We need a saddle stool for people who work at high benches: vets and dentists, hairdressers, workshop staff. They sit astride it with the thighs sloping down, turn and roll about while working, and put their feet up on a ring round the column. It has to stay put when nobody's on it, and it gets wiped with disinfectant every day. I want the lowest seat height at 650 mm, with at least 220 mm of lift from there, worked by one hand from the seat with no more than 30 N. When it's right down, keep the standard 25 mm finger gap between the seat's metalwork and the column.

It's for sitters up to 100 kg, wherever they sit on the saddle, and half as much again mustn't bend anything for good. The foot ring should move over at least 200 mm, hold 900 N without slipping, and not tip the stool with that on it. Keep the saddle within 520 x 400 mm, the floor space within an 800 mm circle with the castors pointing any way, and the whole thing under 10 kg. It must take the trade's standard chair gas column and castors, so dealers can supply spares: 50 mm base cone, 28 mm seat cone, both 1:20 on the diameter, and 11 mm castor stems 22 mm long.

We'll make 20,000 a year. It's a middle-priced product, so cost counts, but it has to look bright and clean. We're a metal and plastics furniture maker. We have no taper reamer, and nobody on the line has time to adjust each stool. It ships in pieces, and the buyer puts it together without tools.

---

## What the sitter does to it

- **Saddle:** 1,000 N, and 1,500 N without permanent set. Sitters lean, so the weight also acts well ahead of the column or to its side.
- **One leg:** the worst is a sitter on the saddle's nose, 210 mm out above a leg, on an uneven floor. The stool then stands on that leg and the two opposite, and the leg takes 1,000 x (210 + 235) / (290 + 235) = 850 N.
- **Foot ring:** 900 N at any point of the ring.
- **Release:** the lift's pin opens after 2 mm of its 5 mm travel and needs about 120 N.

## Main choices

| Question | Options | Decision |
|---|---|---|
| Legs | Four or five | Five at 290 mm radius. Four need 332 mm for the same tipping distance. They would fit the 800 mm circle (780 mm), but reach 42 mm further out among people's feet |
| Leg section | 30 x 2 mm round tube, or pressed channel | Channel. The tube is strong enough in S355, but needs a separate end to hold the castor; the channel's nose covers that joint |
| Seat socket | Welded to one plate, or held at two levels | Two levels. One 3 mm sheet would take the whole leaning moment in bending |
| Release height | Adjusting screw, or a long lever stroke | Long stroke, since nobody sets each stool |
| Ring clamp | Plain bore, or a vee opposite the bolt | Vee. With a third of the bolt force lost, the plain bore holds only about 830 N |
| Saddle cover | Sewn, or self-skinning foam | Foam: no stitching to hold dirt |

## Standing on five castors

With two neighbouring castors trailing inward, the tipping line lies 290 x cos 36° - 22 = 213 mm from the column. The ring's centreline is at 203 mm, so a load on it stays inside. With 1,000 N on the saddle, and the stool's own 87 N holding it down, it tips from 213 + 87 x 213 / 1,000 = 232 mm out. The nose ends at 227 mm, but the wings' front corners reach about 240: they must be cut back, or the legs made longer.

The leg is a 2 mm S355 channel, about 44 mm deep at the hub. With the castor trailing outward, the bending stress there is 850 N x 285 mm / about 1,700 mm³ = 143 MPa, or 214 MPa at the overload, against a yield of 355. A 3 mm plate welded inside the nose carries the stem socket, and its bent tail closes the nose to a box.

The hub is 55 mm across and 55 mm long. The legs are welded to it and, at their mitres, to each other. Welding distorts the bore, so the cone is finished afterwards, by milling because we have no taper reamer. The column may therefore stand about 2 mm high, which no mechanism minds.

## Getting the seat low

Above the column's end come the finger gap, the seat's metalwork and the saddle. A 20 mm dish in the seat plate takes the socket's top, the release pin and the lever, so the saddle need not stand higher to clear them.

The socket passes through the dish and through the floor of a U-bracket about 30 mm below it. A sitter 100 mm off centre makes 100 Nm, which becomes a pair of 3.3 kN forces in the two sheets. The bracket's legs run fore and aft, because sitters lean forward most.

## A release that needs no setting

The lever pivots 29 mm from the pin, and the hand lifts about 176 mm from the pivot: 120 x 29 / 176 = 20 N. At rest the lever's nose lies against a post of the saddle core, 2.5 mm clear of the pin. A 15° swing presses the pin 4.5 mm, and then the lever meets the plate; with the seat more than 0.5 mm low, the pin bottoms first. The valve still opens with the seat about 2 mm high, and stays shut with it 2.5 mm low. I expect up to 1.7 mm of scatter from cones, pin and welded parts together. The price is more free play than a set lever would have.

## Holding the foot ring

A hand turns the knob with about 2.5 Nm, which gives 2,500 / (0.2 x 6) = 2,080 N at the M6 bolt. A steel presser spreads this over a split TPU sleeve, so that neither bolt nor presser touches the chrome. The sleeve's bore is relieved opposite, leaving two lands 60° either side of the bolt's line. Each land carries the full bolt force, so at a friction of 0.3 the hold is 3 x 2,080 x 0.3 = 1,870 N, or 1,250 N if the sleeve relaxes by a third.

The hoop is 20 x 1.5 mm tube on four arms. Taken as a 319 mm span with free ends, it sees 900 x 319 / 4 / 375 mm³ = 190 MPa, before the twist from its curve. S235 yields at 235, so the hoop's strength isn't shown: bending and twist have to be worked out together for the curved ring, and the tube's wall thickened if they come to more.

## Pieces and how we make them

| Piece | Material | Process and what it asks |
|---|---|---|
| Legs | S355, 2 mm | Blanked, drawn, trimmed, welded, chromed; open channel, no undercut |
| Hub | S235 | Turned from tube; stock left in the cone |
| Foot plates | S235, 3 mm | Progressive die; bends clear of the hole |
| Stem sockets | S235 | Turned; reamed after welding |
| Hub cover | ABS, chromed | Moulded; arches open downward |
| Spider | A380 | Die-cast, drilled, tapped, powder coated, sign lasered through the coat; draft, ribs underneath |
| Hoop | S235 | Rolled, butt welded, drilled, chromed; weld 15° from an arm |
| Presser | S235, 5 mm | Blanked, zinc plated |
| Clamp sleeve | TPU | Moulded; the slit lets it spring off the core |
| Knob | PA6 | Moulded over the bolt's head |
| Seat plate | S355, 3 mm | Blanked, drawn, then pierced |
| Bracket; clevis | S235, 2.5 mm; DC01, 1.5 mm | Progressive dies; bend radius of one thickness |
| Taper socket | S235 | Turned; cone ground after welding, to a depth gauged from the plate |
| Lever | S355 rod | Bent, flattened, drilled |
| Paddle | PA6-GF30 | Moulded over the lever's flat end |
| Pivot pin | C10C | Cold headed, groove rolled |
| Saddle core | PA6-GF30 | Injection moulded; thin walls and ribs, draft |
| Saddle pad | Self-skinning PU foam | Foamed onto the core |

**Bought:** the gas lift (250 mm stroke, class 3, tube 385 mm and cylinder 432 mm long), five twin-wheel castors that brake when unloaded, M5 rivet nuts, M6 brass inserts, screws, washers, the knob's bolt and the pivot's clip.

## Order of assembly

1. Weld sockets into foot plates, plates into legs, and legs to the hub. Ream the sockets, finish the cone, chrome the base.
2. Set the nuts in the hoop and screw it to the spider. Add presser, sleeve and knob.
3. Weld plate, bracket, socket and clevis. Grind the cone, coat, and pin the lever.
4. Press hot inserts into the core, foam the pad and screw on the mechanism.
5. The buyer pushes in the castors, lays on the cover, slides the foot ring onto the column, stands the column in the hub and pushes on the seat.

## Check against the brief

| Target | Verdict |
|---|---|
| Lowest seat 650 mm | Met: 650 mm. The column's top at 512, 34 of gap and 104 of seat. With tube and cylinder 25 mm longer, the seat would stop at 675 and spend the 25 mm at the top of the range, at 925 instead of 900. A 220 mm stroke will do if the supplier needs the room |
| Lift 220 mm | Met: 250 |
| Release 30 N | Met: about 20 N |
| Finger gap 25 mm | Met with the stool empty: 34 mm. To be tested under a sitter, who squeezes the bump stop: that leaves 30 mm. Scatter in the seat cone can take 1.7, so 3 mm are in hand for the lift's own lengths and the squeeze, which vary too. A tube 5 mm longer would leave just 25 mm under a sitter, with nothing in hand |
| 100 kg anywhere on the saddle | **Missed at the edges.** Estimated to hold to about 130 mm ahead of the column and 150 mm aside. With the whole weight on the nose's tip or a wing's edge, the bracket's weld or the plate's lever window yields locally. The core is to be tested: an estimated 85 MPa with 1,000 N on one wing, against a strength of about 105. With all the weight on a wing's front corner the stool can also tip |
| 1.5 times without set | **Missed in part.** Estimated to hold to 85 mm ahead of the column and 100 mm aside. Further out, the bracket's weld or the plate's lever window yields locally, and with it all on one wing the core's ribs reach 85 x 1.5 = 128 MPa, past their strength. For both misses, bracket, weld and plate must be stronger and each wing needs more ribs, as the plate leaves no room for deeper ones, all worked out for 1,500 N at the saddle's edge; this adds weight |
| Ring travel 200 mm | Met: 220 mm. The clamp sleeve rises above the spider and stops the hoop 4 of squeeze + 10 for a loaded wing's sag + 25 = 39 mm below the wings of a fully lowered saddle. A sleeve 50 mm shorter would allow 270 mm, but in the top 11 mm the hoop would foul the wings and could trap a hand. The sag is a guess, to be measured |
| Ring holds 900 N | To be tested: 1,870 N by calculation when new, and 1,250 N with a relaxed sleeve. With an M8 bolt the same hand would leave only 1,250 x 6 / 8 = 940 N, too near for a foothold. The test must be made with the chrome wet from wiping, as 900 N still needs a friction of 0.3 x 900 / 1,250 = 0.22. The hoop's strength in bending and twist is still to be worked out |
| No tipping from the ring | Met: even at the hoop's outer edge the load is 213 mm out, on the tipping line, and the stool's own 87 N holds it down with another 87 x 213 / 900 = 21 mm in hand |
| Saddle 520 x 400 mm | Met: about 460 x 340 |
| 800 mm floor circle | Met: 2 x (290 + 58) = 696 mm |
| Under 10 kg | To be weighed with the stronger seat: estimated 8.9 kg without it |
| Standard cones and stems | Met: 50 mm base cone and 28 mm seat cone, both 1:20 on the diameter, and stems of 11 x 22 mm |
| Stays put when empty, rolls under a sitter | To be tested; it rests on the bought castor. Weight on the ring also frees the brakes, so the ring is no step. People will climb by it all the same, and it can roll away under them: a sign lasered into the top of the spider's arms, bright on black, says to lower the seat and sit down from the floor. The model still lacks this sign |
| Turns while in use | Met, on the lift's thrust bearing |
| Disinfectant | To be tested on foam, coatings and the bare metal of the lasered sign |
| No adjusting, no tools for the buyer | Met: the lever allows for a seat 2 mm high, against 1.7 of scatter, and the buyer only pushes and slides the pieces together and turns the knob |
| Bright, clean look | Met: base, hub cover, column and hoop are chromed |
| Middle price | Not costed: tooling, pieces and line time have to be priced for 20,000 a year before release |

The hoop's butt weld is a step that the line still has to set up.

## Open points

The model that follows doesn't have these changes yet:

- **Needed before release:** the seat's strength, shorter wing corners or longer legs against tipping, and the sign on the spider

design.py (build123d, millimetres) builds the pieces and their assembly, and ends with product, the parts list, where each made piece names the folder of its shop programs. Its other words: bodies: what moves as one, the first standing still; joins: how the copies of a body hold; joints: a tree, each at 0 in the pose drawn; after: joints that move first; holds_by: the pair that keeps a setting, or hand, or load; flexible: thin and springy; stops: copies that meet at the end of a range; followers: pushed along until they touch; order: each copy with the way it comes from, and how far; show: about six seconds of the product at work; comes_out: pulls right out; seat: steadied by a rider; in_place: wound, tied or threaded where it sits; carries: the load of its use; yearly: how many are made in a year; spec: the ratings, loads, sizes and flows of such a product. Part 1 of 2:

FILE: design.py
"""Saddle stool: gas lift, clamped foot ring, five-arm steel base, and twin-wheel casters that brake when it is empty."""
from functools import cache
from math import atan, cos, hypot, prod, radians, sin, tan

from build123d import *


# Casters, bought: the stem stands on Z, the axle trails toward +X, heights are from the floor
CASTER_WAYS = (98, 183, 257, 315, 357)
WHEEL_R, WHEEL_IN, TREAD_OUT, WHEEL_OUT, TRAIL = 27.5, 12, 22, 30, 22
WHEEL_WALL, WHEEL_HUB_D, WHEEL_RIBS = 3.5, 12, 8
HOOD_Z, HOOD_R, HOOD_WALL, HOOD_HALF = 28.5, 32, 3, 21
HOOD_EDGE = [(40, -5.5), (26, -5.5), (8, -7), (-10, -7), (-40, -2)]  # about the hood's middle
BARREL_R, BARREL_TOP, BARREL_ROUND, BARREL_WALL, BARREL_RIBS = 20.5, 66, 40, 2.4, 10
WEB, BOSS_HALF, AXLE_D, AXLE_HALF, RUNNING = 3.6, 9, 8, 26, 0.2
STEM_D, STEM_LENGTH = 11, 22  # the 11 x 22 grip-ring stem of office chairs
STEM_COLLAR_D, STEM_COLLAR_Z, FOOT_Z = 17, 68, 71
PIN_D, PIN_END, PIN_BOSS_R = 10, 46, 8
GRIP_T, GRIP_W, GRIP_FREE_D, GRIP_Z = 0.8, 2, 11.6, 87

# Base: a leg runs along +X, heights are from the floor
LEGS, BASE_R, LEG_W, LEG_FOOT = 5, 290, 40, 74
LEG_T, MITRE_GAP = 2, 0.2
LEG_ROWS = [  # x and z of the back, x of the keel, half width, height of the crown
    (16, 168, 16, 17.4, 9), (34, 167.8, 33, 17.9, 9.5), (52, 167, 49, 18.4, 10), (74, 165.4, 68, 18.9, 11),
    (100, 162.6, 90, 19.4, 11), (128, 158.4, 114, 19.8, 11), (156, 152.9, 139, 20, 11), (184, 146.1, 164, 20, 11),
    (211, 138.5, 188, 20, 11), (236, 130.4, 211, 20, 11.5), (258, 122.4, 231, 20, 12.5), (275, 115, 246, 20, 14),
    (288, 107.3, 255, 20, 15.5), (298, 99, 261, 20, 17), (304.5, 90.5, 264, 20, 18.5), (308.4, 81.5, 266, 20, 19.5),
    (310, 73, 267, 20, 19.9)]
LEG_EDGE = [(10, 124), (80, 124.5), (130, 123), (180, 117.5), (218, 109), (244, 99), (260, 88), (272, LEG_FOOT)]
KEEL_Z = 69
FOOT_T, FOOT_NOSE, FOOT_KNEE, FOOT_TAIL, FOOT_RISE, FOOT_HOLE = 3, 16.5, -17, 22, 48, 15.2  # about the stem
FOOT_W, FOOT_ROUND = LEG_W - 2 * LEG_T - 0.1, 17.5
SOCKET_D, SPIGOT_D, SOCKET_LENGTH, SOCKET_LEAD = 16, 15, 23, 0.6
CATCH_D, CATCH_W, CATCH_RAMP = 11.8, 1.6, 30  # the groove that the stem's grip ring springs into
HUB_D, HUB_Z, HUB_TOP = 55, 121, 176
COVER_T, COVER_TOP, COVER_FOOT, COVER_HOLE = 2, 178, 129, 51
COVER_SKIRT = [(31.5, COVER_TOP), (47, 172.5), (54, 163), (57, COVER_FOOT)]
ARCH_W, ARCH_TOP, ARCH_R, BROW_R, BROW_DRAFT = 45, 168.5, 16, 59, 3

# Gas lift, bought; heights from the floor
TAPER = 1 / 20  # on the diameter: the 50 mm base cone and 28 mm seat cone of chair gas lifts
WEDGED = 0.04  # how much larger the base cone is than the hub, once it is driven fully home
CUP_WEDGED = 0.005  # the same for the seat cone, which a sitter drives only 0.1 past its first touch
TUBE_D, TUBE_Z, TUBE_CONE_TOP, TUBE_TOP = 50, 123, 199, 508
TUBE_WALL, BOTTOM_Z, BOTTOM_T = 1.5, 127, 4
DIMPLE_WAY, DIMPLE_Z, DIMPLE_R, DIMPLE_DEPTH = -25, 500, 6, 1.2
BUSH_FLANGE_D, BUSH_FLANGE_T = 53, 4
BUSH_LENGTH = 80
CYLINDER_D, CYLINDER_CONE, CYLINDER_TOP = 28, 575, 615
STROKE, LOWER = 250, 33  # fully down, with the bump stop squeezed, 30 are left for fingers under the bracket
ROD_D, TIP_D, ROD_GUIDE, PISTON_D, PISTON_H = 10, 8, 30, 20, 12
BEARING_D, BEARING_H, BUMP_D, BUMP_H = 19, 7, 22, 12
BUTTON_D, BUTTON_ROUND, BUTTON_LENGTH, BUTTON_OPENS, BUTTON_TRAVEL, BUTTON_PROUD = 8, 2, 20, 2, 5, 7  # the release pin
BUTTON_TOP = CYLINDER_TOP + BUTTON_PROUD
SHOULDER_Z = BOTTOM_Z + BOTTOM_T + BEARING_H
CYLINDER_Z = SHOULDER_Z + BUMP_H + LOWER

# Foot ring: the knob lies on +X, heights are from the top of the arms
RING_Z, KNOB_WAY = 357, -65
HOOP_R, HOOP_D, HOOP_WALL = 203, 20, 1.5
SEAM_TO_ARM = 15  # the hoop's weld lies where it bends least
NUT_D, NUT_LENGTH, NUT_HEAD_D, NUT_HEAD_T, LOCK_T = 7, 9, 9, 0.5, 0.5  # countersunk M5 rivet nuts in the hoop, and spring washers
NUT_SINK = (NUT_HEAD_D - NUT_D) / 2
ARMS, ARM_ROOT, ARM_TIP, ARM_EDGE = 4, 12.5, 8.5, 2
ARM_WALL = 3.5
ARM_KEEL = [(48, -53), (52, -43), (64, -37), (196, -11)]
TIP_W, TIP_FROM, TIP_TO, TIP_DEPTH, SCREW_SEAT = 19, 191, 217, 10, 5
SPIDER_D, SPIDER_DEPTH, SPIDER_RIM = 68, 53, 2
SLEEVE_D, SLEEVE_DRAFT, SLEEVE_FLANGE_D, SLEEVE_FLANGE_T, SLIT = 57, 1.2, 66, 2.5, 8
SLEEVE_BORE, SLEEVE_LIP, SLEEVE_ROOM, SLEEVE_RELIEF, SLEEVE_VEE = TUBE_D - 0.1, 1.2, 0.4, 0.7, 60
SLEEVE_STOP = 50  # the sleeve rises so far past its lip, to stop the hoop below the wings of a lowered saddle
PRESSER_W, PRESSER_T, PRESSER_LENGTH, PRESSER_CORNER, PRESSER_X, POCKET_TOP, POCKET_WALL = 20, 5, 48, 2.5, 29.5, -4.5, 5.5
KNOB_Z, LUG_D, LUG_END, BOLT_LENGTH = -23, 18, 50, 40
KNOB_LOBE, KNOB_FLAT, KNOB_GRIP, KNOB_NECK, KNOB_WALL = 17, 23, 13, 20, 3

# Seat mechanism, heights from the underside of the plate; the lever runs out along its own +X
PLATE_Z, PLATE_T, PLATE_CORNER = 629, 3, 8
PLATE_HALF = [(58, -68), (92, 20), (92, 72)]
DISH_R, DISH_FLOOR_R, DISH_DEPTH, DISH_BEND = 55, 41, 20, 7.5
SEAT_SCREWS, SEAT_HOLE = [(s * x, y) for x, y in ((65, -12), (76, 56)) for s in (1, -1)], 7
BRACKET_T, BRACKET_Z, BRACKET_HALF, BRACKET_LEAN = 2.5, -50, 30, 3
BRACKET_LONG = 46  # from front to back
CUP_D, CUP_COLLAR_D, CUP_COLLAR_H, CUP_TOP = 32, 35, 3.5, -14
LEVER_WAY, LEVER_D, LEVER_NOSE, LEVER_BEND_R, LEVER_DROOP, LEVER_TAIL = 165, 10, 9, 20, 8, 84
LEVER_SLOPE, LEVER_SWING = 14, 15  # at rest it slopes down toward the paddle; its stroke opens the valve with the cone seated 2 high or low
PIVOT_X, PIVOT_Z, PIVOT_D, PIVOT_HOLE, CLEVIS_T, CLEVIS_GAP, CLEVIS_W = 29, -6, 5, 5.2, 1.5, 10.5, 12
WINDOW_D, WINDOW_Z = 22, -8
LEVER_FLAT, PADDLE_GRIP, PADDLE_LENGTH, PADDLE_W, PADDLE_T, KEY_D, KEY_AT = 28, 26, 88, 38, 4.4, 5, 10
# Along the lever from its pivot: the nose, and the knee, which meets the underside of the plate at the end of the swing
LEVER_TIP = -PIVOT_X - LEVER_NOSE
LEVER_KNEE = (-PIVOT_Z - LEVER_D / 2 - LEVER_BEND_R * (1 - cos(radians(LEVER_SWING - LEVER_SLOPE)))) / sin(radians(LEVER_SWING - LEVER_SLOPE))
LEVER_BEND_AT = LEVER_KNEE + LEVER_BEND_R * tan(radians(LEVER_DROOP / 2))

# Saddle, heights from the top of the plate
SADDLE_X, SADDLE_Y, CREST = (0, 30, 60, 110, 170, 220), (-210, -160, -90, -10, 60, 110), 20
SADDLE_Z = [  # the middle of the pad, one row for each y
    (98, 76, 28, -52, -113, -150),
    (90, 79, 49, -21, -90, -131),
    (62, 56, 42, 5, -45, -90),
    (37, 36, 35, 27, 5, -27),
    (44, 44, 44, 43, 36, 21),
    (63, 63, 62, 59, 50, 40)]
SADDLE_PLAN = [(0, -217), (71, -214), (138, -185), (176, -143), (209, -76), (218, 19), (152, 86), (73, 106), (0, 107)]
SADDLE_MIDDLE, PAD_FRONT, PAD_BACK, PAD_RIM = -20, 22, 34, 10
RIM_SHAPE = [(0.2, 0.98), (0.5, 0.86), (0.8, 0.64), (1.03, 0.4), (1, 0), (0.88, -0.5), (0.62, -0.86), (0.2, -0.98)]
RIM_SEAM = 3  # the ring at which the top ends in a seam
CORE_T, CORE_SUNK, CORE_SIZE, BLOCK_WALL, RIB_T = 3.6, 1.5, 0.96, 2.8, 2.6
NOSE_RIB_W, NOSE_RIB_FLARE, NOSE_RIB_SLOPE = 9, 5, 30
WING_RIB_Y, CROSS_RIB_Y, WING_RIB_T, RIB_LIFT = 30, -12, 3.2, 1.5
WING_RIBS = [(91, WING_RIB_Y, 0, 0, 100), (78.3, CROSS_RIB_Y, 0, 8, 112), (58, -63.3, -31, 27, 112)]  # root x and y, way, fall, length
REST_D, REST_BORE = 13, 8  # the post that the lever's nose rests against
SPRUE_PAD = (0, -202, 92.5)
INSERT_D, INSERT_LENGTH, INSERT_HEAD_D, INSERT_HEAD_T, INSERT_BOSS_D = 8, 12.7, 10, 1.3, 15.5


UPRIGHT, FLIP = (Align.CENTER, Align.CENTER, Align.MIN), Rot(180, 0, 0)


def slope(angle):
    return tan(radians(angle))


def turned(outline, rounds=(), radius=1):
    """A solid of revolution about Z from (r, z) corners; the corners listed in rounds get the radius."""
    with BuildPart() as part:
        with BuildSketch(Plane.XZ) as section:
            with BuildLine():
                Polyline(outline, close=True)
            make_face()
            if rounds:
                fillet([section.vertices().sort_by_distance(outline[k])[0] for k in rounds], radius)
        revolve(axis=Axis.Z)
    return part.part


def ring(bore, outside, height):
    return turned([(bore / 2, 0), (outside / 2, 0), (outside / 2, height), (bore / 2, height)])


def tube_r(z):
    return (TUBE_D - TAPER * max(TUBE_CONE_TOP - z, 0)) / 2


def hub_r(z):
    return tube_r(z) - WEDGED / 2


def cylinder_r(z):
    return (CYLINDER_D - TAPER * max(z - CYLINDER_CONE, 0)) / 2


def cup_r(z):
    return cylinder_r(PLATE_Z + z) - CUP_WEDGED / 2


def groove(r, root, span):
    """The corners of a groove, rising along Z."""
    return [(r, span[0]), (root, span[0]), (root, span[1]), (r, span[1])]


# ---------------------------------------------------------------- casters; their brake and snaps lie inside
@cache
def barrel_pockets():
    """The room between the ribs of the stem barrel, open to the top."""
    inner = BARREL_R - BARREL_WALL
    with BuildPart() as pockets:
        with BuildSketch(Plane.XY.offset(BARREL_TOP)):
            Circle(inner)
            Circle(PIN_BOSS_R + 0.1, mode=Mode.SUBTRACT)
            with PolarLocations(inner / 2, BARREL_RIBS, 180 / BARREL_RIBS):
                Rectangle(inner + 2, 1.3, mode=Mode.SUBTRACT)
        extrude(amount=BARREL_ROUND - inner - BARREL_TOP, taper=0.7)
        add(barrel(BARREL_WALL - 0.2, 1), mode=Mode.INTERSECT)
        with BuildSketch(Plane.XZ), Locations((TRAIL, 0)):  # the hood runs through the barrel
            SlotCenterToCenter(2 * HOOD_Z, 2 * HOOD_R + 1, rotation=90)
        extrude(amount=BARREL_R, both=True, mode=Mode.SUBTRACT)
    return pockets.part


def barrel(inset=0, extra=0):
    r = BARREL_R - inset
    with BuildPart() as part:
        with BuildSketch(Plane.XZ):
            with BuildLine():
                Polyline((0, BARREL_ROUND - r), (0, BARREL_TOP + extra), (r, BARREL_TOP + extra), (r, BARREL_ROUND))
                RadiusArc((r, BARREL_ROUND), (0, BARREL_ROUND - r), r)
            make_face()
        revolve(axis=Axis.Z)
    return part.part.rotate(Axis.Z, 180)


@cache
def make_caster_body():
    side = Plane.XZ.shift_origin((TRAIL, 0, HOOD_Z))
    with BuildPart() as wells:
        with BuildSketch(side.offset(WEB / 2)):
            Circle(HOOD_R - HOOD_WALL)
        extrude(amount=HOOD_HALF, taper=-0.8)
        mirror(about=Plane.XZ)
    with BuildPart() as body:
        with BuildSketch(side):  # hood, open toward the floor
            Circle(HOOD_R + 0.4)
            Polygon(*HOOD_EDGE, (-40, -40), (40, -40), align=None, mode=Mode.SUBTRACT)
        extrude(amount=HOOD_HALF, both=True, taper=1)
        add(barrel())
        add(wells, mode=Mode.SUBTRACT)
        add(barrel_pockets(), mode=Mode.SUBTRACT)
        with Locations((0, 0, PIN_END)):  # sleeve for the stem
            Cylinder(PIN_BOSS_R - 0.1, STEM_COLLAR_Z - PIN_END, align=UPRIGHT)
            Cylinder((PIN_D + RUNNING) / 2, STEM_COLLAR_Z, align=UPRIGHT, mode=Mode.SUBTRACT)
        with Locations((TRAIL, 0, WHEEL_R)):  # axle and its boss
            Cylinder(WHEEL_HUB_D / 2 + 2, 2 * BOSS_HALF, rotation=(90, 0, 0))
            Cylinder(AXLE_D / 2, 2 * AXLE_HALF, rotation=(90, 0, 0))
    return body.part


def dome(inset):
    """A wheel's body along Z, from its inner face."""
    r, draft = WHEEL_R - inset, (TREAD_OUT - WHEEL_IN) * slope(1.5)
    with BuildPart() as part:
        with BuildSketch(Plane.XZ) as section:
            with BuildLine():
                Polyline((0, WHEEL_OUT - inset), (0, WHEEL_IN), (r, WHEEL_IN), (r - draft, TREAD_OUT - inset / 2))
                TangentArc((0, WHEEL_OUT - inset), (r - draft, TREAD_OUT - inset / 2), tangent=(1, 0))
            make_face()
            fillet(section.vertices().sort_by(Axis.X)[-2], 5.5 - inset)
        revolve(axis=Axis.Z)
    return part.part


@cache
def make_wheel():
    with BuildPart() as room:  # hollow side with hub and ribs
        add(dome(WHEEL_WALL))
        with BuildSketch(Plane.XY.offset(WHEEL_IN + 0.5)):
            with PolarLocations(WHEEL_R / 2 + 2, WHEEL_RIBS, 180 / WHEEL_RIBS):
                Rectangle(WHEEL_R - 4, 1.4)
        extrude(amount=WHEEL_OUT, mode=Mode.SUBTRACT)
    with BuildPart() as wheel:
        add(dome(0))
        add(room, mode=Mode.SUBTRACT)
        with Locations((0, 0, BOSS_HALF + RUNNING)):
            Cylinder(WHEEL_HUB_D / 2, AXLE_HALF - BOSS_HALF + 2, align=UPRIGHT)
        Cylinder((AXLE_D + RUNNING) / 2, AXLE_HALF + 1, align=UPRIGHT, mode=Mode.SUBTRACT)
    return wheel.part


def make_stem():
    pin, r, top, half = PIN_D / 2, (STEM_D - 0.1) / 2, FOOT_Z + STEM_LENGTH, GRIP_W / 2 + 0.1
    return turned([(0, PIN_END + 1), (pin, PIN_END + 1), (pin, STEM_COLLAR_Z), (STEM_COLLAR_D / 2, STEM_COLLAR_Z), (STEM_COLLAR_D / 2, FOOT_Z), (r, FOOT_Z),
                   *groove(r, r - GRIP_T, (GRIP_Z - half, GRIP_Z + half)), (r, top - 1.5), (r - 1, top), (0, top)])


def make_grip_ring():
    """A split band, at its free size: the socket's bore closes it on the way in, and it opens again in the socket's groove."""
    with BuildPart() as part:
        with BuildSketch(Plane.XZ), Locations(((GRIP_FREE_D - GRIP_T) / 2, 0)):
            RectangleRounded(GRIP_T, GRIP_W, 0.35)
        revolve(axis=Axis.Z, revolution_arc=325)
    return part.part


# ---------------------------------------------------------------- base
@cache
def leg_form(inset):
    """The outside of a leg, or the room within it, down to a flat keel."""
    back = [Vector(x, 0, z) for x, z, *_ in LEG_ROWS]
    line, sections = Edge.make_spline(back), []
    for point, (_, _, keel_x, half, crown) in zip(back, LEG_ROWS):
        keel = Vector(keel_x, 0, KEEL_Z)
        up = (point - keel).normalized()
        sunk = inset / line.tangent_at(point).cross(up).length
        with BuildLine() as section:
            waist = (point - keel).length - crown
            arc = EllipticalCenterArc((0, waist), half - inset, crown - sunk, arc_size=180)
            Polyline(arc @ 1, (inset - half, 0), (half - inset, 0), arc @ 0)
        sections.append(Plane(keel, x_dir=(0, 1, 0), z_dir=Vector(0, 1, 0).cross(up)) * section.wire())
    return Solid.make_loft(sections)


@cache
def make_leg():
    """Its walls run straight in to the hub, where they are mitred to meet those of its neighbours."""
    with BuildPart() as leg:
        add(leg_form(0))
        with BuildSketch(Plane.XZ):  # trimmed lower edge
            with BuildLine():
                Spline(LEG_EDGE)
                Polyline(LEG_EDGE[-1], (BASE_R + 30, LEG_EDGE[-1][1]), (BASE_R + 30, 0), (LEG_EDGE[0][0], 0), LEG_EDGE[0])
            make_face()
        extrude(amount=LEG_W, both=True, mode=Mode.SUBTRACT)
        Cylinder(HUB_D / 2, 2 * HUB_TOP, mode=Mode.SUBTRACT)
        for way in (1, -1):
            split(bisect_by=Plane((0, 0, 0), z_dir=Vector(0, -way).rotate(Axis.Z, way * 180 / LEGS)).offset(MITRE_GAP / 2))
        add(leg_form(LEG_T), mode=Mode.SUBTRACT)
    return leg.part


def make_foot_plate():
    """It lies inside the leg's nose and is welded all round; its tail is bent up between the walls and closes the nose to a box."""
    tail = Vector(FOOT_KNEE, FOOT_T / 2) + Vector(-FOOT_TAIL, 0).rotate(Axis.Z, -FOOT_RISE)
    with BuildPart() as plate:
        with BuildSketch(Plane.XZ):
            with BuildLine():
                FilletPolyline((FOOT_NOSE, FOOT_T / 2), (FOOT_KNEE, FOOT_T / 2), tail, radius=1.5 * FOOT_T)
            trace(line_width=FOOT_T)
        extrude(amount=FOOT_W / 2, both=True)
        fillet(plate.edges().filter_by(Axis.Z).group_by(Axis.X)[-1], FOOT_ROUND)
        Cylinder(FOOT_HOLE / 2, 3 * FOOT_T, mode=Mode.SUBTRACT)
    return plate.part


SPIGOT_LENGTH = LEG_FOOT + FOOT_T - FOOT_Z


def catch_outline(bore):
    """The groove in a bore of this size; its ramps let a firm pull draw the caster out."""
    z, half, ramp = GRIP_Z - FOOT_Z, CATCH_W / 2, (CATCH_D - bore) / 2 / slope(CATCH_RAMP)
    return [(bore / 2, z - half - ramp), (CATCH_D / 2, z - half), (CATCH_D / 2, z + half), (bore / 2, z + half + ramp)]


def make_stem_socket():
    r, spigot, wall = STEM_D / 2, SPIGOT_D / 2, SOCKET_D / 2
    return turned([(r, SOCKET_LENGTH), (wall, SOCKET_LENGTH), (wall, SPIGOT_LENGTH), (spigot, SPIGOT_LENGTH), (spigot, 0),
                   (r + SOCKET_LEAD, 0), (r, SOCKET_LEAD), *catch_outline(STEM_D)])


def make_hub():
    return turned([(hub_r(HUB_Z), HUB_Z), (HUB_D / 2, HUB_Z), (HUB_D / 2, HUB_TOP), (hub_r(HUB_TOP), HUB_TOP)])


@cache
def cover_form(inset):
    skirt = [(r - inset * dr, z - inset * dz) for (r, z), (dr, dz) in zip(COVER_SKIRT, ((0.17, 1), (0.6, 0.9), (0.95, 0.45), (1, 0)))]
    return turned([(0, COVER_TOP - inset), *skirt, (0, COVER_FOOT)], [1, 2, 3], 12 - inset)


@cache
def cover_arches(grow=0):
    """The room for the five legs, or the brows that stand out over them."""
    with BuildPart() as arches:
        for k in range(LEGS):
            with BuildSketch(Plane.YZ.rotated((0, 0, 360 * k / LEGS)).offset(HUB_D / 2 + 9)) as arch:
                with Locations((0, COVER_FOOT - 1)):
                    Trapezoid(ARCH_W + 2 + 2 * grow, ARCH_TOP + grow - COVER_FOOT + 1, 88, align=(Align.CENTER, Align.MIN))
                fillet(arch.vertices().group_by(Axis.Y)[-1], ARCH_R + grow)
            extrude(amount=30)
    return arches.part


def brow_edge():
    return turned([(0, COVER_FOOT), (BROW_R, COVER_FOOT), (BROW_R - (COVER_TOP - COVER_FOOT) * slope(BROW_DRAFT), COVER_TOP), (0, COVER_TOP)])

@cache
def make_hub_cover():
    with BuildPart() as cover:
        add(cover_form(0))
        add(cover_arches(COVER_T) & brow_edge())
        add(cover_form(COVER_T), mode=Mode.SUBTRACT)
        add(cover_arches(), mode=Mode.SUBTRACT)
        seat = HUB_D / 2 + 0.2  # collar that centres it on the hub
        add(turned([(seat + 0.05, HUB_TOP - 4), (seat + 1.6, HUB_TOP - 4), (seat + 1.8, HUB_TOP + 0.5), (seat, HUB_TOP + 0.5)]))
        with Locations((0, 0, HUB_TOP)):
            Cone(COVER_HOLE / 2 + 0.2, COVER_HOLE / 2 - 0.2, 4 * COVER_T, mode=Mode.SUBTRACT)
    return cover.part

# ---------------------------------------------------------------- gas lift; its valve, seals and balls lie inside
def make_outer_tube():
    outside = [(tube_r(z), z) for z in (TUBE_Z, TUBE_CONE_TOP, TUBE_TOP)]
    with BuildPart() as tube:
        add(turned([*outside, *[(r - TUBE_WALL, z) for r, z in outside[::-1]]]))
        with Locations((0, 0, BOTTOM_Z)):
            add(ring(TIP_D + 0.4, 2 * tube_r(BOTTOM_Z) - TUBE_WALL, BOTTOM_T))
        with Locations((0, 0, DIMPLE_Z)), PolarLocations(TUBE_D / 2 + DIMPLE_R - DIMPLE_DEPTH, 2, DIMPLE_WAY):  # two dimples stake the bush
            Sphere(DIMPLE_R, mode=Mode.SUBTRACT)
    return tube.part


def make_guide_bush():
    r, seat, flange = CYLINDER_D / 2 + 0.05, TUBE_D / 2 - TUBE_WALL, BUSH_FLANGE_D / 2
    return turned([(r, -BUSH_LENGTH), (seat, -BUSH_LENGTH), (seat, 0), (flange, 0), (flange, BUSH_FLANGE_T), (r, BUSH_FLANGE_T)], [4], 1.5)


def make_gas_cylinder():
    rod, bore, button, seat = ROD_D / 2 + 0.05, PISTON_D / 2, BUTTON_D / 2 + 0.05, BUTTON_TOP - BUTTON_LENGTH - BUTTON_TRAVEL
    roof = CYLINDER_Z + ROD_GUIDE + STROKE + PISTON_H + 20
    return turned([(rod, CYLINDER_Z), (CYLINDER_D / 2, CYLINDER_Z), (CYLINDER_D / 2, CYLINDER_CONE), (cylinder_r(CYLINDER_TOP), CYLINDER_TOP),
                   (button, CYLINDER_TOP), (button, seat), (0, seat), (0, roof), (bore, roof), (bore, CYLINDER_Z + ROD_GUIDE), (rod, CYLINDER_Z + ROD_GUIDE)])


PISTON_Z = CYLINDER_Z + ROD_GUIDE + STROKE - LOWER


def make_gas_rod():
    """With its clip under the tube's bottom, its thrust bearing above that, and its piston."""
    clip, race = BOTTOM_Z - 0.6, BEARING_D / 2
    return turned([(0, TUBE_Z), (race, TUBE_Z), *groove(race, TIP_D / 2, (clip, BOTTOM_Z + BOTTOM_T)), (race, SHOULDER_Z), (ROD_D / 2, SHOULDER_Z),
                   (ROD_D / 2, PISTON_Z), (PISTON_D / 2, PISTON_Z), (PISTON_D / 2, PISTON_Z + PISTON_H), (0, PISTON_Z + PISTON_H)])


def make_release_pin():
    return turned([(0, -BUTTON_LENGTH), (BUTTON_D / 2, -BUTTON_LENGTH), (BUTTON_D / 2, 0), (0, 0)], [2], BUTTON_ROUND)


def make_bump_stop():
    return ring(ROD_D, BUMP_D, BUMP_H)


# ---------------------------------------------------------------- foot ring
ARM_WAYS = [360 * (k + 0.5) / ARMS for k in range(ARMS)]
KNOB_AXIS = Plane((0, 0, KNOB_Z), x_dir=(0, 0, -1), z_dir=(1, 0, 0))


def sleeve_r(z):
    """The outside of the sleeve follows the draft of the spider's bore."""
    return SLEEVE_D / 2 - (z + SPIDER_DEPTH) * slope(SLEEVE_DRAFT)


POCKET_X, BOLT_SEAT = PRESSER_X + PRESSER_T + 1, PRESSER_X + PRESSER_T + BOLT_LENGTH


def make_hoop():
    """A closed ring: the tube's ends are butt welded on +X, and the bead is polished flush."""
    with BuildPart() as hoop:
        with BuildSketch(Plane.XZ), Locations((HOOP_R, 0)):
            Circle(HOOP_D / 2)
            Circle(HOOP_D / 2 - HOOP_WALL, mode=Mode.SUBTRACT)
        revolve(axis=Axis.Z)
        with Locations((0, 0, -HOOP_D / 2)), PolarLocations(HOOP_R, ARMS, SEAM_TO_ARM):  # the countersink seats the nut's head all round
            add(turned([(0, -1), (NUT_HEAD_D / 2 + 1, -1), (NUT_D / 2, NUT_SINK), (NUT_D / 2, NUT_LENGTH), (0, NUT_LENGTH)]), mode=Mode.SUBTRACT)
    return hoop.part.solid().fix()


@cache
def spider_arm():
    parting, start = Plane.XY.offset(-ARM_EDGE), SPIDER_D / 2 - 8
    plan = lambda root, tip, a, b: [(a, -root), (b, -tip), (b, tip), (a, root)]
    with BuildPart() as hollow:  # channel underneath
        with BuildSketch(Plane.XY.offset(-ARM_WALL)):
            Polygon(*plan(ARM_ROOT - 5.2, ARM_TIP - ARM_WALL, start, TIP_FROM - 2), align=None)
        extrude(amount=-SPIDER_DEPTH, taper=-1.8)
        fillet(hollow.edges().filter_by_position(Axis.Z, -SPIDER_DEPTH, 0), 1.5)
    with BuildPart() as arm:
        with BuildSketch(parting) as top:
            Polygon(*plan(ARM_ROOT, ARM_TIP, start, HOOP_R - 5), align=None)
        extrude(amount=ARM_EDGE - SPIDER_DEPTH, taper=1)
        extrude(top.sketch, amount=ARM_EDGE, taper=35)
        with BuildSketch(Plane.XZ):  # deep at the hub, shallow at the tip
            with BuildLine():
                ThreePointArc(ARM_KEEL[:3])
                Polyline(*ARM_KEEL[2:], (HOOP_R, -TIP_DEPTH + 1), (HOOP_R, -60), (ARM_KEEL[0][0], -60), ARM_KEEL[0])
            make_face()
        extrude(amount=SPIDER_D, both=True, mode=Mode.SUBTRACT)
        add(hollow, mode=Mode.SUBTRACT)
        with BuildSketch(parting) as tip, Locations(((TIP_FROM + TIP_TO) / 2, 0)):
            RectangleRounded(TIP_TO - TIP_FROM, TIP_W, 7)
        extrude(amount=ARM_EDGE - TIP_DEPTH - 1, taper=2)
        extrude(tip.sketch, amount=ARM_EDGE + 1.5, taper=8)
        with Locations((HOOP_R, 0)):  # screw hole, and room for the heads of screw and nut
            add(turned([(0, -20), (6.8, -20), (6, -SCREW_SEAT), (3.15, -SCREW_SEAT), (3, -NUT_HEAD_T), (4.8, -NUT_HEAD_T), (5, 5), (0, 5)]), mode=Mode.SUBTRACT)
        with Locations((0, 0, HOOP_D / 2)):  # cradle for the hoop
            Torus(HOOP_R, HOOP_D / 2, rotation=(0, 0, 180), mode=Mode.SUBTRACT)
    return arm.part


@cache
def make_spider(tapped=True):
    r = SPIDER_D / 2
    with BuildPart() as spider:
        with PolarLocations(0, ARMS, ARM_WAYS[0]):
            add(spider_arm())
        add(turned([(0, -SPIDER_DEPTH), (r - 0.9, -SPIDER_DEPTH), (r, -ARM_EDGE), (r - 0.8, SPIDER_RIM), (0, SPIDER_RIM)]))
        with BuildSketch(Plane.XY.offset(-ARM_EDGE)) as bay, Locations((POCKET_X + POCKET_WALL - 10, 0)):  # bay for the presser
            RectangleRounded(20, PRESSER_W + 2 * POCKET_WALL, 4)
        extrude(amount=ARM_EDGE - SPIDER_DEPTH, taper=1)
        extrude(bay.sketch, amount=ARM_EDGE, taper=35)
        with BuildSketch(KNOB_AXIS.offset(LUG_END)):  # lug for the knob's bolt
            Circle(LUG_D / 2 - 0.5)
        extrude(amount=POCKET_X - LUG_END, taper=-2)
        with BuildSketch(Plane.XY.offset(POCKET_TOP)), Locations((POCKET_X - 8, 0)):
            RectangleRounded(16, PRESSER_W + 1.2, 1)
        extrude(amount=-SPIDER_DEPTH, taper=-1, mode=Mode.SUBTRACT)
        with Locations((SLEEVE_ROOM / 2, 0)):  # the bore leaves the sleeve room to open toward the knob
            bore = [(sleeve_r(z) + SLEEVE_ROOM / 2, z) for z in (-SPIDER_DEPTH, SPIDER_RIM)]
            add(turned([(0, -SPIDER_DEPTH), *bore, (0, SPIDER_RIM)]), mode=Mode.SUBTRACT)
        if tapped:
            with BuildSketch(KNOB_AXIS):
                Circle(3)
            extrude(amount=LUG_END, mode=Mode.SUBTRACT)
    return spider.part


SLEEVE_FOOT, SLEEVE_LIP_TOP = -SPIDER_DEPTH - SLEEVE_FLANGE_T, SPIDER_RIM + 2.3
SLEEVE_TOP = SLEEVE_LIP_TOP + SLEEVE_STOP


def sleeve_bore():
    """It is relieved about the slit, so that the bolt wedges the tube into a vee of two lands."""
    r = SLEEVE_BORE / 2
    land = Vector(-r, 0).rotate(Axis.Z, SLEEVE_VEE)
    with BuildPart() as bore:
        with BuildSketch(Plane.XY.offset(SLEEVE_FOOT)):
            with BuildLine():
                ThreePointArc(land, (r, 0), (land.X, -land.Y))
                ThreePointArc(land, (-r - SLEEVE_RELIEF, 0), (land.X, -land.Y))
            make_face()
        extrude(amount=SLEEVE_TOP - SLEEVE_FOOT)
    return bore.part


def make_clamp_sleeve():
    """A soft friction liner, drawn a little into the tube that it is pressed on.
    The spider stands on its flange; with the slit pinched, its lip snaps over the spider's rim."""
    flange, neck, rim = SLEEVE_FLANGE_D / 2, sleeve_r(SPIDER_RIM), SPIDER_RIM + 0.3
    with BuildPart() as sleeve:
        add(turned([(0, SLEEVE_FOOT), (flange, SLEEVE_FOOT), (flange, -SPIDER_DEPTH), (SLEEVE_D / 2, -SPIDER_DEPTH), (neck, SPIDER_RIM), (neck, rim),
                    (neck + SLEEVE_LIP, rim), (neck + SLEEVE_LIP, rim + 0.6), (neck, SLEEVE_LIP_TOP), (neck - 0.3, SLEEVE_TOP), (0, SLEEVE_TOP)]))
        with Locations((0, 0, -SPIDER_DEPTH)):  # a flat for the presser, which also keys the sleeve
            Box(PRESSER_X, PRESSER_W - 2, PRESSER_LENGTH, align=(Align.MIN, Align.CENTER, Align.MIN))
        with BuildSketch(Plane.YZ.offset(-flange)):
            Rectangle(SLIT, 3 * SPIDER_DEPTH)
        extrude(amount=flange, taper=1, mode=Mode.SUBTRACT)
        add(sleeve_bore(), mode=Mode.SUBTRACT)
        with Locations((0, 0, SLEEVE_LIP_TOP)):  # above its lip it runs clear of the tube
            Cylinder((TUBE_D + RUNNING) / 2, SLEEVE_STOP + 1, align=UPRIGHT, mode=Mode.SUBTRACT)
    return sleeve.part


def make_presser():
    """A steel pad that spreads the bolt's force, so that the tube isn't dented."""
    with BuildPart() as presser:
        with BuildSketch():
            RectangleRounded(PRESSER_LENGTH, PRESSER_W, PRESSER_CORNER)
        extrude(amount=PRESSER_T)
    return presser.part


def make_bolt():
    """ISO 4017 M6."""
    with BuildPart() as bolt:
        with BuildSketch():
            RegularPolygon(5, 6, major_radius=False)
        extrude(amount=4)
        add(turned([(0, -BOLT_LENGTH), (2.5, -BOLT_LENGTH), (3, 0.5 - BOLT_LENGTH), (3, 0), (0, 0)]))
    return bolt.part


KNOB_FACE = 4 + KNOB_WALL + 1


@cache
def knob_form(inset):
    """The three-lobed grip about the bolt's head, or the hollow in its back."""
    with BuildPart() as grip:
        with BuildSketch(Plane.XY.offset(KNOB_FACE - KNOB_GRIP)) as outline:
            RegularPolygon(KNOB_FLAT - inset, 3, major_radius=False)
            fillet(outline.vertices(), KNOB_LOBE - inset)
        extrude(amount=KNOB_GRIP - inset, taper=2)
        fillet(grip.edges().group_by(Axis.Z)[-1], 4 - inset)
    return grip.part


def make_knob():
    with BuildPart() as knob:
        add(knob_form(0))
        add(knob_form(KNOB_WALL), mode=Mode.SUBTRACT)
        add(turned([(0, -KNOB_NECK), (5.8, -KNOB_NECK), (6.4, -5), (8.3, -2), (8.6, KNOB_FACE - 1), (0, KNOB_FACE - 1)]))
        add(make_bolt(), mode=Mode.SUBTRACT)
    return knob.part


# ---------------------------------------------------------------- seat mechanism
LEVER_FRAME = Rot(0, 0, LEVER_WAY)
LEVER_AT_REST = LEVER_FRAME * Pos(PIVOT_X, 0, PIVOT_Z) * Rot(0, LEVER_SLOPE, 0)
FLOOR_TOP = PLATE_T - DISH_DEPTH
WALL_UP = Vector(DISH_R - DISH_FLOOR_R, 0, DISH_DEPTH).normalized()
WINDOW = Plane(LEVER_FRAME * Plane(Vector(DISH_R, 0, 0) + WALL_UP * (WINDOW_Z / WALL_UP.Z), z_dir=(WALL_UP.Z, 0, -WALL_UP.X)).location)


def plate_outline(grow=0):
    with BuildSketch() as outline:
        Polygon(*PLATE_HALF, *[(-x, y) for x, y in PLATE_HALF[::-1]], align=None)
        if grow:
            offset(amount=grow, kind=Kind.INTERSECTION)
        fillet(outline.vertices(), PLATE_CORNER + grow)
    return outline.sketch


def dish_side(lift, far):
    """All that lies above the plate's underside (lift 0) or its top face (lift PLATE_T), out to radius far."""
    shift = lift * tan(atan(DISH_DEPTH / (DISH_R - DISH_FLOOR_R)) / 2)
    corners = [(0, lift - DISH_DEPTH), (DISH_FLOOR_R - shift, lift - DISH_DEPTH), (DISH_R - shift, lift), (far, lift), (far, 30), (0, 30)]
    with BuildPart() as part:
        with BuildSketch(Plane.XZ) as section:
            Polygon(*corners, align=None)
            fillet(section.vertices().sort_by_distance(corners[1])[0], DISH_BEND + PLATE_T - lift)
            fillet(section.vertices().sort_by_distance(corners[2])[0], DISH_BEND + lift)
        revolve(axis=Axis.Z)
    return part.part


def make_seat_plate():
    with BuildPart() as plate:
        extrude(plate_outline(), amount=DISH_DEPTH + 1, both=True)
        add(dish_side(0, 130), mode=Mode.INTERSECT)
        add(dish_side(PLATE_T, 130), mode=Mode.SUBTRACT)
        Cylinder(CUP_D / 2 + 0.1, 3 * DISH_DEPTH, mode=Mode.SUBTRACT)
        with Locations(SEAT_SCREWS):
            Cylinder(SEAT_HOLE / 2, 3 * PLATE_T, mode=Mode.SUBTRACT)
        with BuildSketch(WINDOW):
            Circle(WINDOW_D / 2)
        extrude(amount=2 * PLATE_T, both=True, mode=Mode.SUBTRACT)
    return plate.part


def channel(half, height, lean, t, length):
    """A U of sheet along Y that stands on z = 0, bent at a radius of one thickness; its legs lean outward."""
    with BuildPart() as part:
        for inset, mode in ((0, Mode.ADD), (t, Mode.SUBTRACT)):
            foot = half - inset * slope(45 - lean / 2)
            top = foot + (height - inset) * slope(lean)
            with BuildSketch(Plane.XZ) as section:
                Polygon((-foot, inset), (foot, inset), (top, height), (-top, height), align=None)
                fillet(section.vertices().group_by(Axis.Y)[0], 2 * t - inset)
            extrude(amount=length / 2, both=True, mode=mode)
    return part.part


BRACKET_H = -DISH_DEPTH - BRACKET_Z


def make_bracket():
    """Its legs keep their full length up to the dish, where they carry a sitter who leans forward or back."""
    with BuildPart() as bracket:
        add(channel(BRACKET_HALF, BRACKET_H, BRACKET_LEAN, BRACKET_T, BRACKET_LONG))
        Cylinder(CUP_D / 2 + 0.1, 3 * BRACKET_T, mode=Mode.SUBTRACT)
    return bracket.part


def cup_outline():
    """One collar stands on the bracket; the dish lies on the other."""
    r, collar, low, high = CUP_D / 2, CUP_COLLAR_D / 2, BRACKET_Z + BRACKET_T, -DISH_DEPTH
    return [(cup_r(BRACKET_Z), BRACKET_Z), (r, BRACKET_Z), (r, low), (collar, low), (collar, low + CUP_COLLAR_H - 1.5), (r, low + CUP_COLLAR_H),
            (r, high - CUP_COLLAR_H + 1), (collar, high - 1), (collar, high), (r, high), (r, CUP_TOP), (cup_r(CUP_TOP), CUP_TOP)]


def make_taper_socket():
    return turned(cup_outline())


CLEVIS_EYE, CLEVIS_HALF = PIVOT_Z - FLOOR_TOP, CLEVIS_GAP / 2 + CLEVIS_T


def make_clevis():
    with BuildPart() as clevis:
        add(channel(CLEVIS_HALF, CLEVIS_EYE + CLEVIS_W / 2, 0, CLEVIS_T, CLEVIS_W))
        with BuildSketch(Plane.YZ):
            SlotCenterToCenter(2 * CLEVIS_EYE, CLEVIS_W, rotation=90)
            with Locations((0, CLEVIS_EYE)):
                Circle(PIVOT_HOLE / 2, mode=Mode.SUBTRACT)
        extrude(amount=CLEVIS_W, both=True, mode=Mode.INTERSECT)
    return clevis.part


PIVOT_GROOVE_D, PIVOT_GROOVE = 4, (-2 * CLEVIS_HALF - 1.25, -2 * CLEVIS_HALF - 0.5)


def pivot_outline(grooved=True):
    r, end = PIVOT_D / 2, PIVOT_GROOVE[0] - 2
    return [(0, end), (r - 0.4, end), (r, end + 0.4), *groove(r, PIVOT_GROOVE_D / 2, PIVOT_GROOVE) * grooved, (r, 0), (4, 0), (4, 1.5), (3.5, 2), (0, 2)]


def make_pivot_pin():
    return turned(pivot_outline())


FLAT_T, FLAT_W = 0.4 * LEVER_D, 1.96 * LEVER_D
DROOP = Vector(cos(radians(LEVER_DROOP)), 0, -sin(radians(LEVER_DROOP)))
LEVER_END = Plane(Vector(LEVER_BEND_AT, 0, 0) + DROOP * LEVER_TAIL, x_dir=(0, 1, 0), z_dir=DROOP)


def make_lever():
    """About its pivot; its nose presses the release pin directly."""
    round_end = LEVER_END.offset(-LEVER_FLAT - 1.2 * LEVER_D)
    with BuildPart() as lever:
        with BuildLine():
            FilletPolyline((LEVER_TIP, 0, 0), (LEVER_BEND_AT, 0, 0), round_end.origin, radius=LEVER_BEND_R)
        with BuildSketch(Plane.YZ.offset(LEVER_TIP)):
            Circle(LEVER_D / 2)
        sweep()
        with BuildSketch(round_end):
            Circle(LEVER_D / 2)
        with BuildSketch(LEVER_END.offset(-LEVER_FLAT)) as flat:
            Rectangle(FLAT_W, FLAT_T)
        loft()
        with BuildSketch(LEVER_END):  # the flat inside the paddle keeps it from turning
            Rectangle(FLAT_W, FLAT_T)
        extrude(amount=-LEVER_FLAT)
        Cylinder(PIVOT_HOLE / 2, 2 * LEVER_D, rotation=(90, 0, 0), mode=Mode.SUBTRACT)
        with Locations(LEVER_END.offset(-KEY_AT)):  # the paddle's plastic runs through this hole
            Cylinder(KEY_D / 2, LEVER_D, rotation=(90, 0, 0), mode=Mode.SUBTRACT)
    return lever.part


def lever_insert():
    return LEVER_END.location.inverse() * make_lever()


def make_paddle():
    """Along Z; it is moulded over the lever, which ends at z = 0."""
    tip, shank = PADDLE_LENGTH - PADDLE_GRIP, (FLAT_W + 6.4, FLAT_T + 6.8)
    with BuildPart() as paddle:
        with BuildSketch(Plane.XZ) as blade:
            Polygon((-11.5, -6), (11.5, -6), (PADDLE_W / 2, 22), (PADDLE_W / 2, tip), (-PADDLE_W / 2, tip), (-PADDLE_W / 2, 22), align=None)
            fillet(blade.vertices().group_by(Axis.Y)[-1], PADDLE_W / 2 - 2)
            fillet(blade.vertices().filter_by_position(Axis.Y, 21, 23), 30)
        extrude(amount=PADDLE_T / 2, both=True)
        fillet(paddle.edges().filter_by(Plane.XZ), PADDLE_T / 2 - 0.4)
        for z, wide, high in ((-PADDLE_GRIP, *shank), (0, *shank), (4.5, 21, PADDLE_T - 0.8)):
            with BuildSketch(Plane.XY.offset(z)):
                RectangleRounded(wide, high, 0.46 * high)
        loft(ruled=True)
        add(lever_insert(), mode=Mode.SUBTRACT)
    return paddle.part


# ---------------------------------------------------------------- saddle
def through(stations, values, t):
    """The smooth curve through the values at these stations."""
    return sum(v * prod((t - b) / (a - b) for b in stations if b != a) for a, v in zip(stations, values))


def pad_middle(x, y):
    across = [hypot(a, CREST) for a in SADDLE_X]
    return Vector(x, y, through(SADDLE_Y, [through(across, row, hypot(x, CREST)) for row in SADDLE_Z], y))


def pad_point(x, y, side, inward=0):
    """A point on the pad's top (side 1) or underside (side -1), or so far within."""
    p = pad_middle(x, y)
    normal = (pad_middle(x + 0.1, y) - pad_middle(x - 0.1, y)).cross(pad_middle(x, y + 0.1) - pad_middle(x, y - 0.1)).normalized()
    return p + normal * side * (through((SADDLE_Y[0], SADDLE_Y[-1]), (PAD_FRONT, PAD_BACK), y) / 2 - inward)


@cache
def pad_plan(size=1, count=56):
    """Points round the saddle, from the back; they lie closer together over the nose."""
    edge = Edge.make_spline(SADDLE_PLAN[:0:-1] + [(-x, y) for x, y in SADDLE_PLAN], tangents=[(1, 0), (1, 0)], scale=False)
    points = [edge @ (k / count + 0.1 * sin(radians(360 * k / count))) for k in range(count)]
    return [(p.X * size, SADDLE_MIDDLE + (p.Y - SADDLE_MIDDLE) * size) for p in points]


def closed(points):
    return Wire([Edge.make_spline(points, periodic=True, parameters=list(range(len(points) + 1)))])


@cache
def pad_form():
    """The pad as two skins that meet in a seam on the rim: rings from the middle of the top to the middle of the underside."""
    sizes = (0.1, 0.2, 0.3, 0.4, 0.5, 0.6, 0.7, 0.8, 0.88, 0.94, 0.98)
    middle, rim = [pad_middle(*p) for p in pad_plan()], []
    for bulge, rise in RIM_SHAPE:
        rim.append([])
        for k, p in enumerate(middle):
            up = pad_point(p.X, p.Y, 1) - p
            out = up.cross(middle[(k + 1) % len(middle)] - middle[k - 1]).normalized()
            rim[-1].append(p + out * PAD_RIM * bulge + up * rise)
    top, under = ([[pad_point(*p, side) for p in pad_plan(s)] for s in sizes] for side in (1, -1))
    poles = [Vertex(pad_point(0, SADDLE_MIDDLE, side)) for side in (1, -1)]
    skins = [poles[0], *map(closed, top + rim[:RIM_SEAM + 1])], [*map(closed, rim[RIM_SEAM:] + under[::-1]), poles[1]]
    return Solid(Shell([Shell.make_loft(skin).face() for skin in skins]))


@cache
def below_core(inward):
    """All that lies under the core's lower (CORE_SUNK) or upper face."""
    xs = [228 * (0.25 * u + 0.75 * u * abs(u)) for u in (k / 16 for k in range(-16, 17))]
    sheet = Face.make_surface_from_array_of_points([[pad_point(x, y, -1, inward) for x in xs] for y in range(-222, 119, 20)], tol=0.03, max_deg=3)
    return Solid.extrude(sheet, (0, 0, -400))

@cache
def core_plan():
    plan = pad_plan(CORE_SIZE)
    edge = [pad_point(*p, -1) for p in plan[5:] + plan[:5]]
    grown = lambda f, z: closed([(p.X * f, SADDLE_MIDDLE + (p.Y - SADDLE_MIDDLE) * f, z) for p in edge])
    return Solid.make_loft([grown(1.015, -130), grown(0.98, 130)], ruled=True)


def nose_rib(inset):
    """The hollow rib under the nose, or the pocket in it, which the foam fills."""
    front, start = SADDLE_PLAN[0][1] + 22 + 2 * inset, PLATE_HALF[0][1] + 1.5 - 2 * inset
    with BuildPart() as rib:
        with BuildSketch(Plane.XY.offset(1)), Locations((0, (front + start) / 2)):
            Rectangle(NOSE_RIB_W - 2 * inset, start - front)
        extrude(amount=110, taper=-NOSE_RIB_FLARE)
        split(bisect_by=Plane((0, PLATE_HALF[0][1], 1 + 1.2 * inset), z_dir=(0, slope(NOSE_RIB_SLOPE), 1)))
    return rib.part

@cache
def wing_ribs():
    """They fan out from the mounting block under one wing."""
    with BuildPart() as ribs:
        for x, y, way, fall, length in WING_RIBS:
            for rise in (0, 50):
                with BuildSketch(Pos(x, y, RIB_LIFT + rise) * Rot(0, 0, way) * Rot(0, fall, 0)):
                    Rectangle(length / cos(radians(fall)), WING_RIB_T + 2 * rise * slope(0.6), align=(Align.MIN, Align.CENTER))
            loft()
    return ribs.part


def insert_outline(r):
    return [(INSERT_HEAD_D / 2, 0), (INSERT_HEAD_D / 2, INSERT_HEAD_T), (r, INSERT_HEAD_T), (r, INSERT_LENGTH)]


@cache
def core_mount(hollow=True):
    """Mounting block and ribs, rising past the core."""
    with BuildPart() as mount:
        extrude(plate_outline(), amount=90, taper=-1)
        if hollow:
            extrude(plate_outline(-BLOCK_WALL), amount=90, taper=0.6, mode=Mode.SUBTRACT)
            for at, size in (((0, CROSS_RIB_Y), (156, RIB_T - 0.6)), ((0, 2), (RIB_T - 0.6, 137)), ((0, WING_RIB_Y), (181, RIB_T - 0.6))):
                with BuildSketch(Plane.XY.offset(0.5)), Locations(at):
                    Rectangle(*size)
                extrude(amount=89, taper=-0.6)
            with Locations(SEAT_SCREWS):
                Cone(INSERT_BOSS_D / 2, INSERT_BOSS_D / 2 + 1, 89, align=UPRIGHT)
                add(turned([(0, 0), *insert_outline(INSERT_D / 2), (INSERT_D / 2 - 0.7, 89), (0, 89)]), mode=Mode.SUBTRACT)
            Cone(REST_D / 2, REST_D / 2 + 1, 89, align=UPRIGHT)
            Cone(REST_BORE / 2, REST_BORE / 2 - 1, 89, align=UPRIGHT, mode=Mode.SUBTRACT)
            with Locations(Pos(0, 0, -PLATE_T) * LEVER_AT_REST * Pos(-PIVOT_X, 0, LEVER_D / 2)):  # the post ends on the lever's back
                Box(2 * REST_D, REST_D + 3, LEVER_D, align=(Align.CENTER, Align.CENTER, Align.MAX), mode=Mode.SUBTRACT)
        add([wing_ribs(), mirror(wing_ribs(), Plane.YZ, mode=Mode.PRIVATE)])
        add(nose_rib(0))
    return mount.part


@cache
def core_top():
    with BuildPart() as top:
        add(core_plan())
        add(below_core(CORE_SUNK + CORE_T), mode=Mode.INTERSECT)
        with Locations(SPRUE_PAD):  # a flat for the sprue
            Cone(3.4, 3, 3.5, align=(Align.CENTER, Align.CENTER, Align.MAX))
    return top.part


@cache
def make_saddle_core():
    with BuildPart() as core:
        add(core_top())
        add(below_core(CORE_SUNK) - core_mount(), mode=Mode.SUBTRACT)
        add(nose_rib(RIB_T), mode=Mode.SUBTRACT)
    return core.part


@cache
def make_saddle_pad():
    with BuildPart() as pad:
        add(pad_form())
        add(core_top(), mode=Mode.SUBTRACT)
        add(nose_rib(RIB_T) & below_core(CORE_SUNK + 2 * CORE_T))
    return pad.part


# ---------------------------------------------------------------- standard parts
def socket_screw(d, length, head_d, head_h, key, rounding):
    """ISO 4762 or ISO 7380."""
    with BuildPart() as screw:
        add(turned([(0, -length), (d / 2, -length), (d / 2, 0), (head_d / 2, 0), (head_d / 2, head_h), (0, head_h)], [4], rounding))
        with BuildSketch(Plane.XY.offset(head_h)):
            RegularPolygon(key / 2, 6, major_radius=False)
        extrude(amount=-0.55 * head_h, mode=Mode.SUBTRACT)
    return screw.part


def make_rivet_nut():
    """Without its knurl and the bulge that setting forms inside the tube."""
    return turned([(2.5, -NUT_HEAD_T), (NUT_HEAD_D / 2, -NUT_HEAD_T), (NUT_HEAD_D / 2, 0), (NUT_D / 2, NUT_SINK), (NUT_D / 2, NUT_LENGTH), (2.5, NUT_LENGTH)])


def make_insert():
    """Its knurl, 8.7 across, is melted into the boss; it is drawn plain."""
    return turned([(3, 0), *insert_outline(INSERT_D / 2 + 0.04), (3, INSERT_LENGTH)])


def e_clip(root, outside, t):
    """DIN 6799, open toward +X."""
    with BuildPart() as clip:
        with BuildSketch():
            Circle(outside / 2)
            Circle(root / 2, mode=Mode.SUBTRACT)
            Rectangle(outside, 0.85 * root, align=(Align.MIN, Align.CENTER), mode=Mode.SUBTRACT)
        extrude(amount=t)
    return clip.part


LEG_PLACES = [Rot(0, 0, 90 + 360 * k / LEGS) for k in range(LEGS)]
FEET = [Pos((leg * Pos(BASE_R, 0)).position) for leg in LEG_PLACES]
CASTERS = [foot * Rot(0, 0, way) for foot, way in zip(FEET, CASTER_WAYS)]
AXLES = [caster * Pos(TRAIL, 0, WHEEL_R) for caster in CASTERS]
RING, SEAT = Pos(0, 0, RING_Z) * Rot(0, 0, KNOB_WAY), Pos(0, 0, PLATE_Z)
KNOB = RING * KNOB_AXIS.offset(BOLT_SEAT).location
LEVER = SEAT * LEVER_AT_REST
PIVOT = LEVER * Rot(90, 0, 0)
TIPS = [RING * Rot(0, 0, way) * Pos(HOOP_R, 0) for way in ARM_WAYS]

if __name__ == "__main__":
    leg, foot_plate, stem_socket, stem, grip_ring = make_leg(), make_foot_plate(), make_stem_socket(), make_stem(), make_grip_ring()
    rivet_nut, insert = make_rivet_nut(), make_insert()
    hoop_screw, hoop_washer = socket_screw(5, 16, 9.5, 2.75, 3, 2.3), ring(5.3, 10, LOCK_T)
    seat_screw, seat_washer = socket_screw(6, 16, 10, 6, 5, 0.6), ring(6.4, 12, LOCK_T)
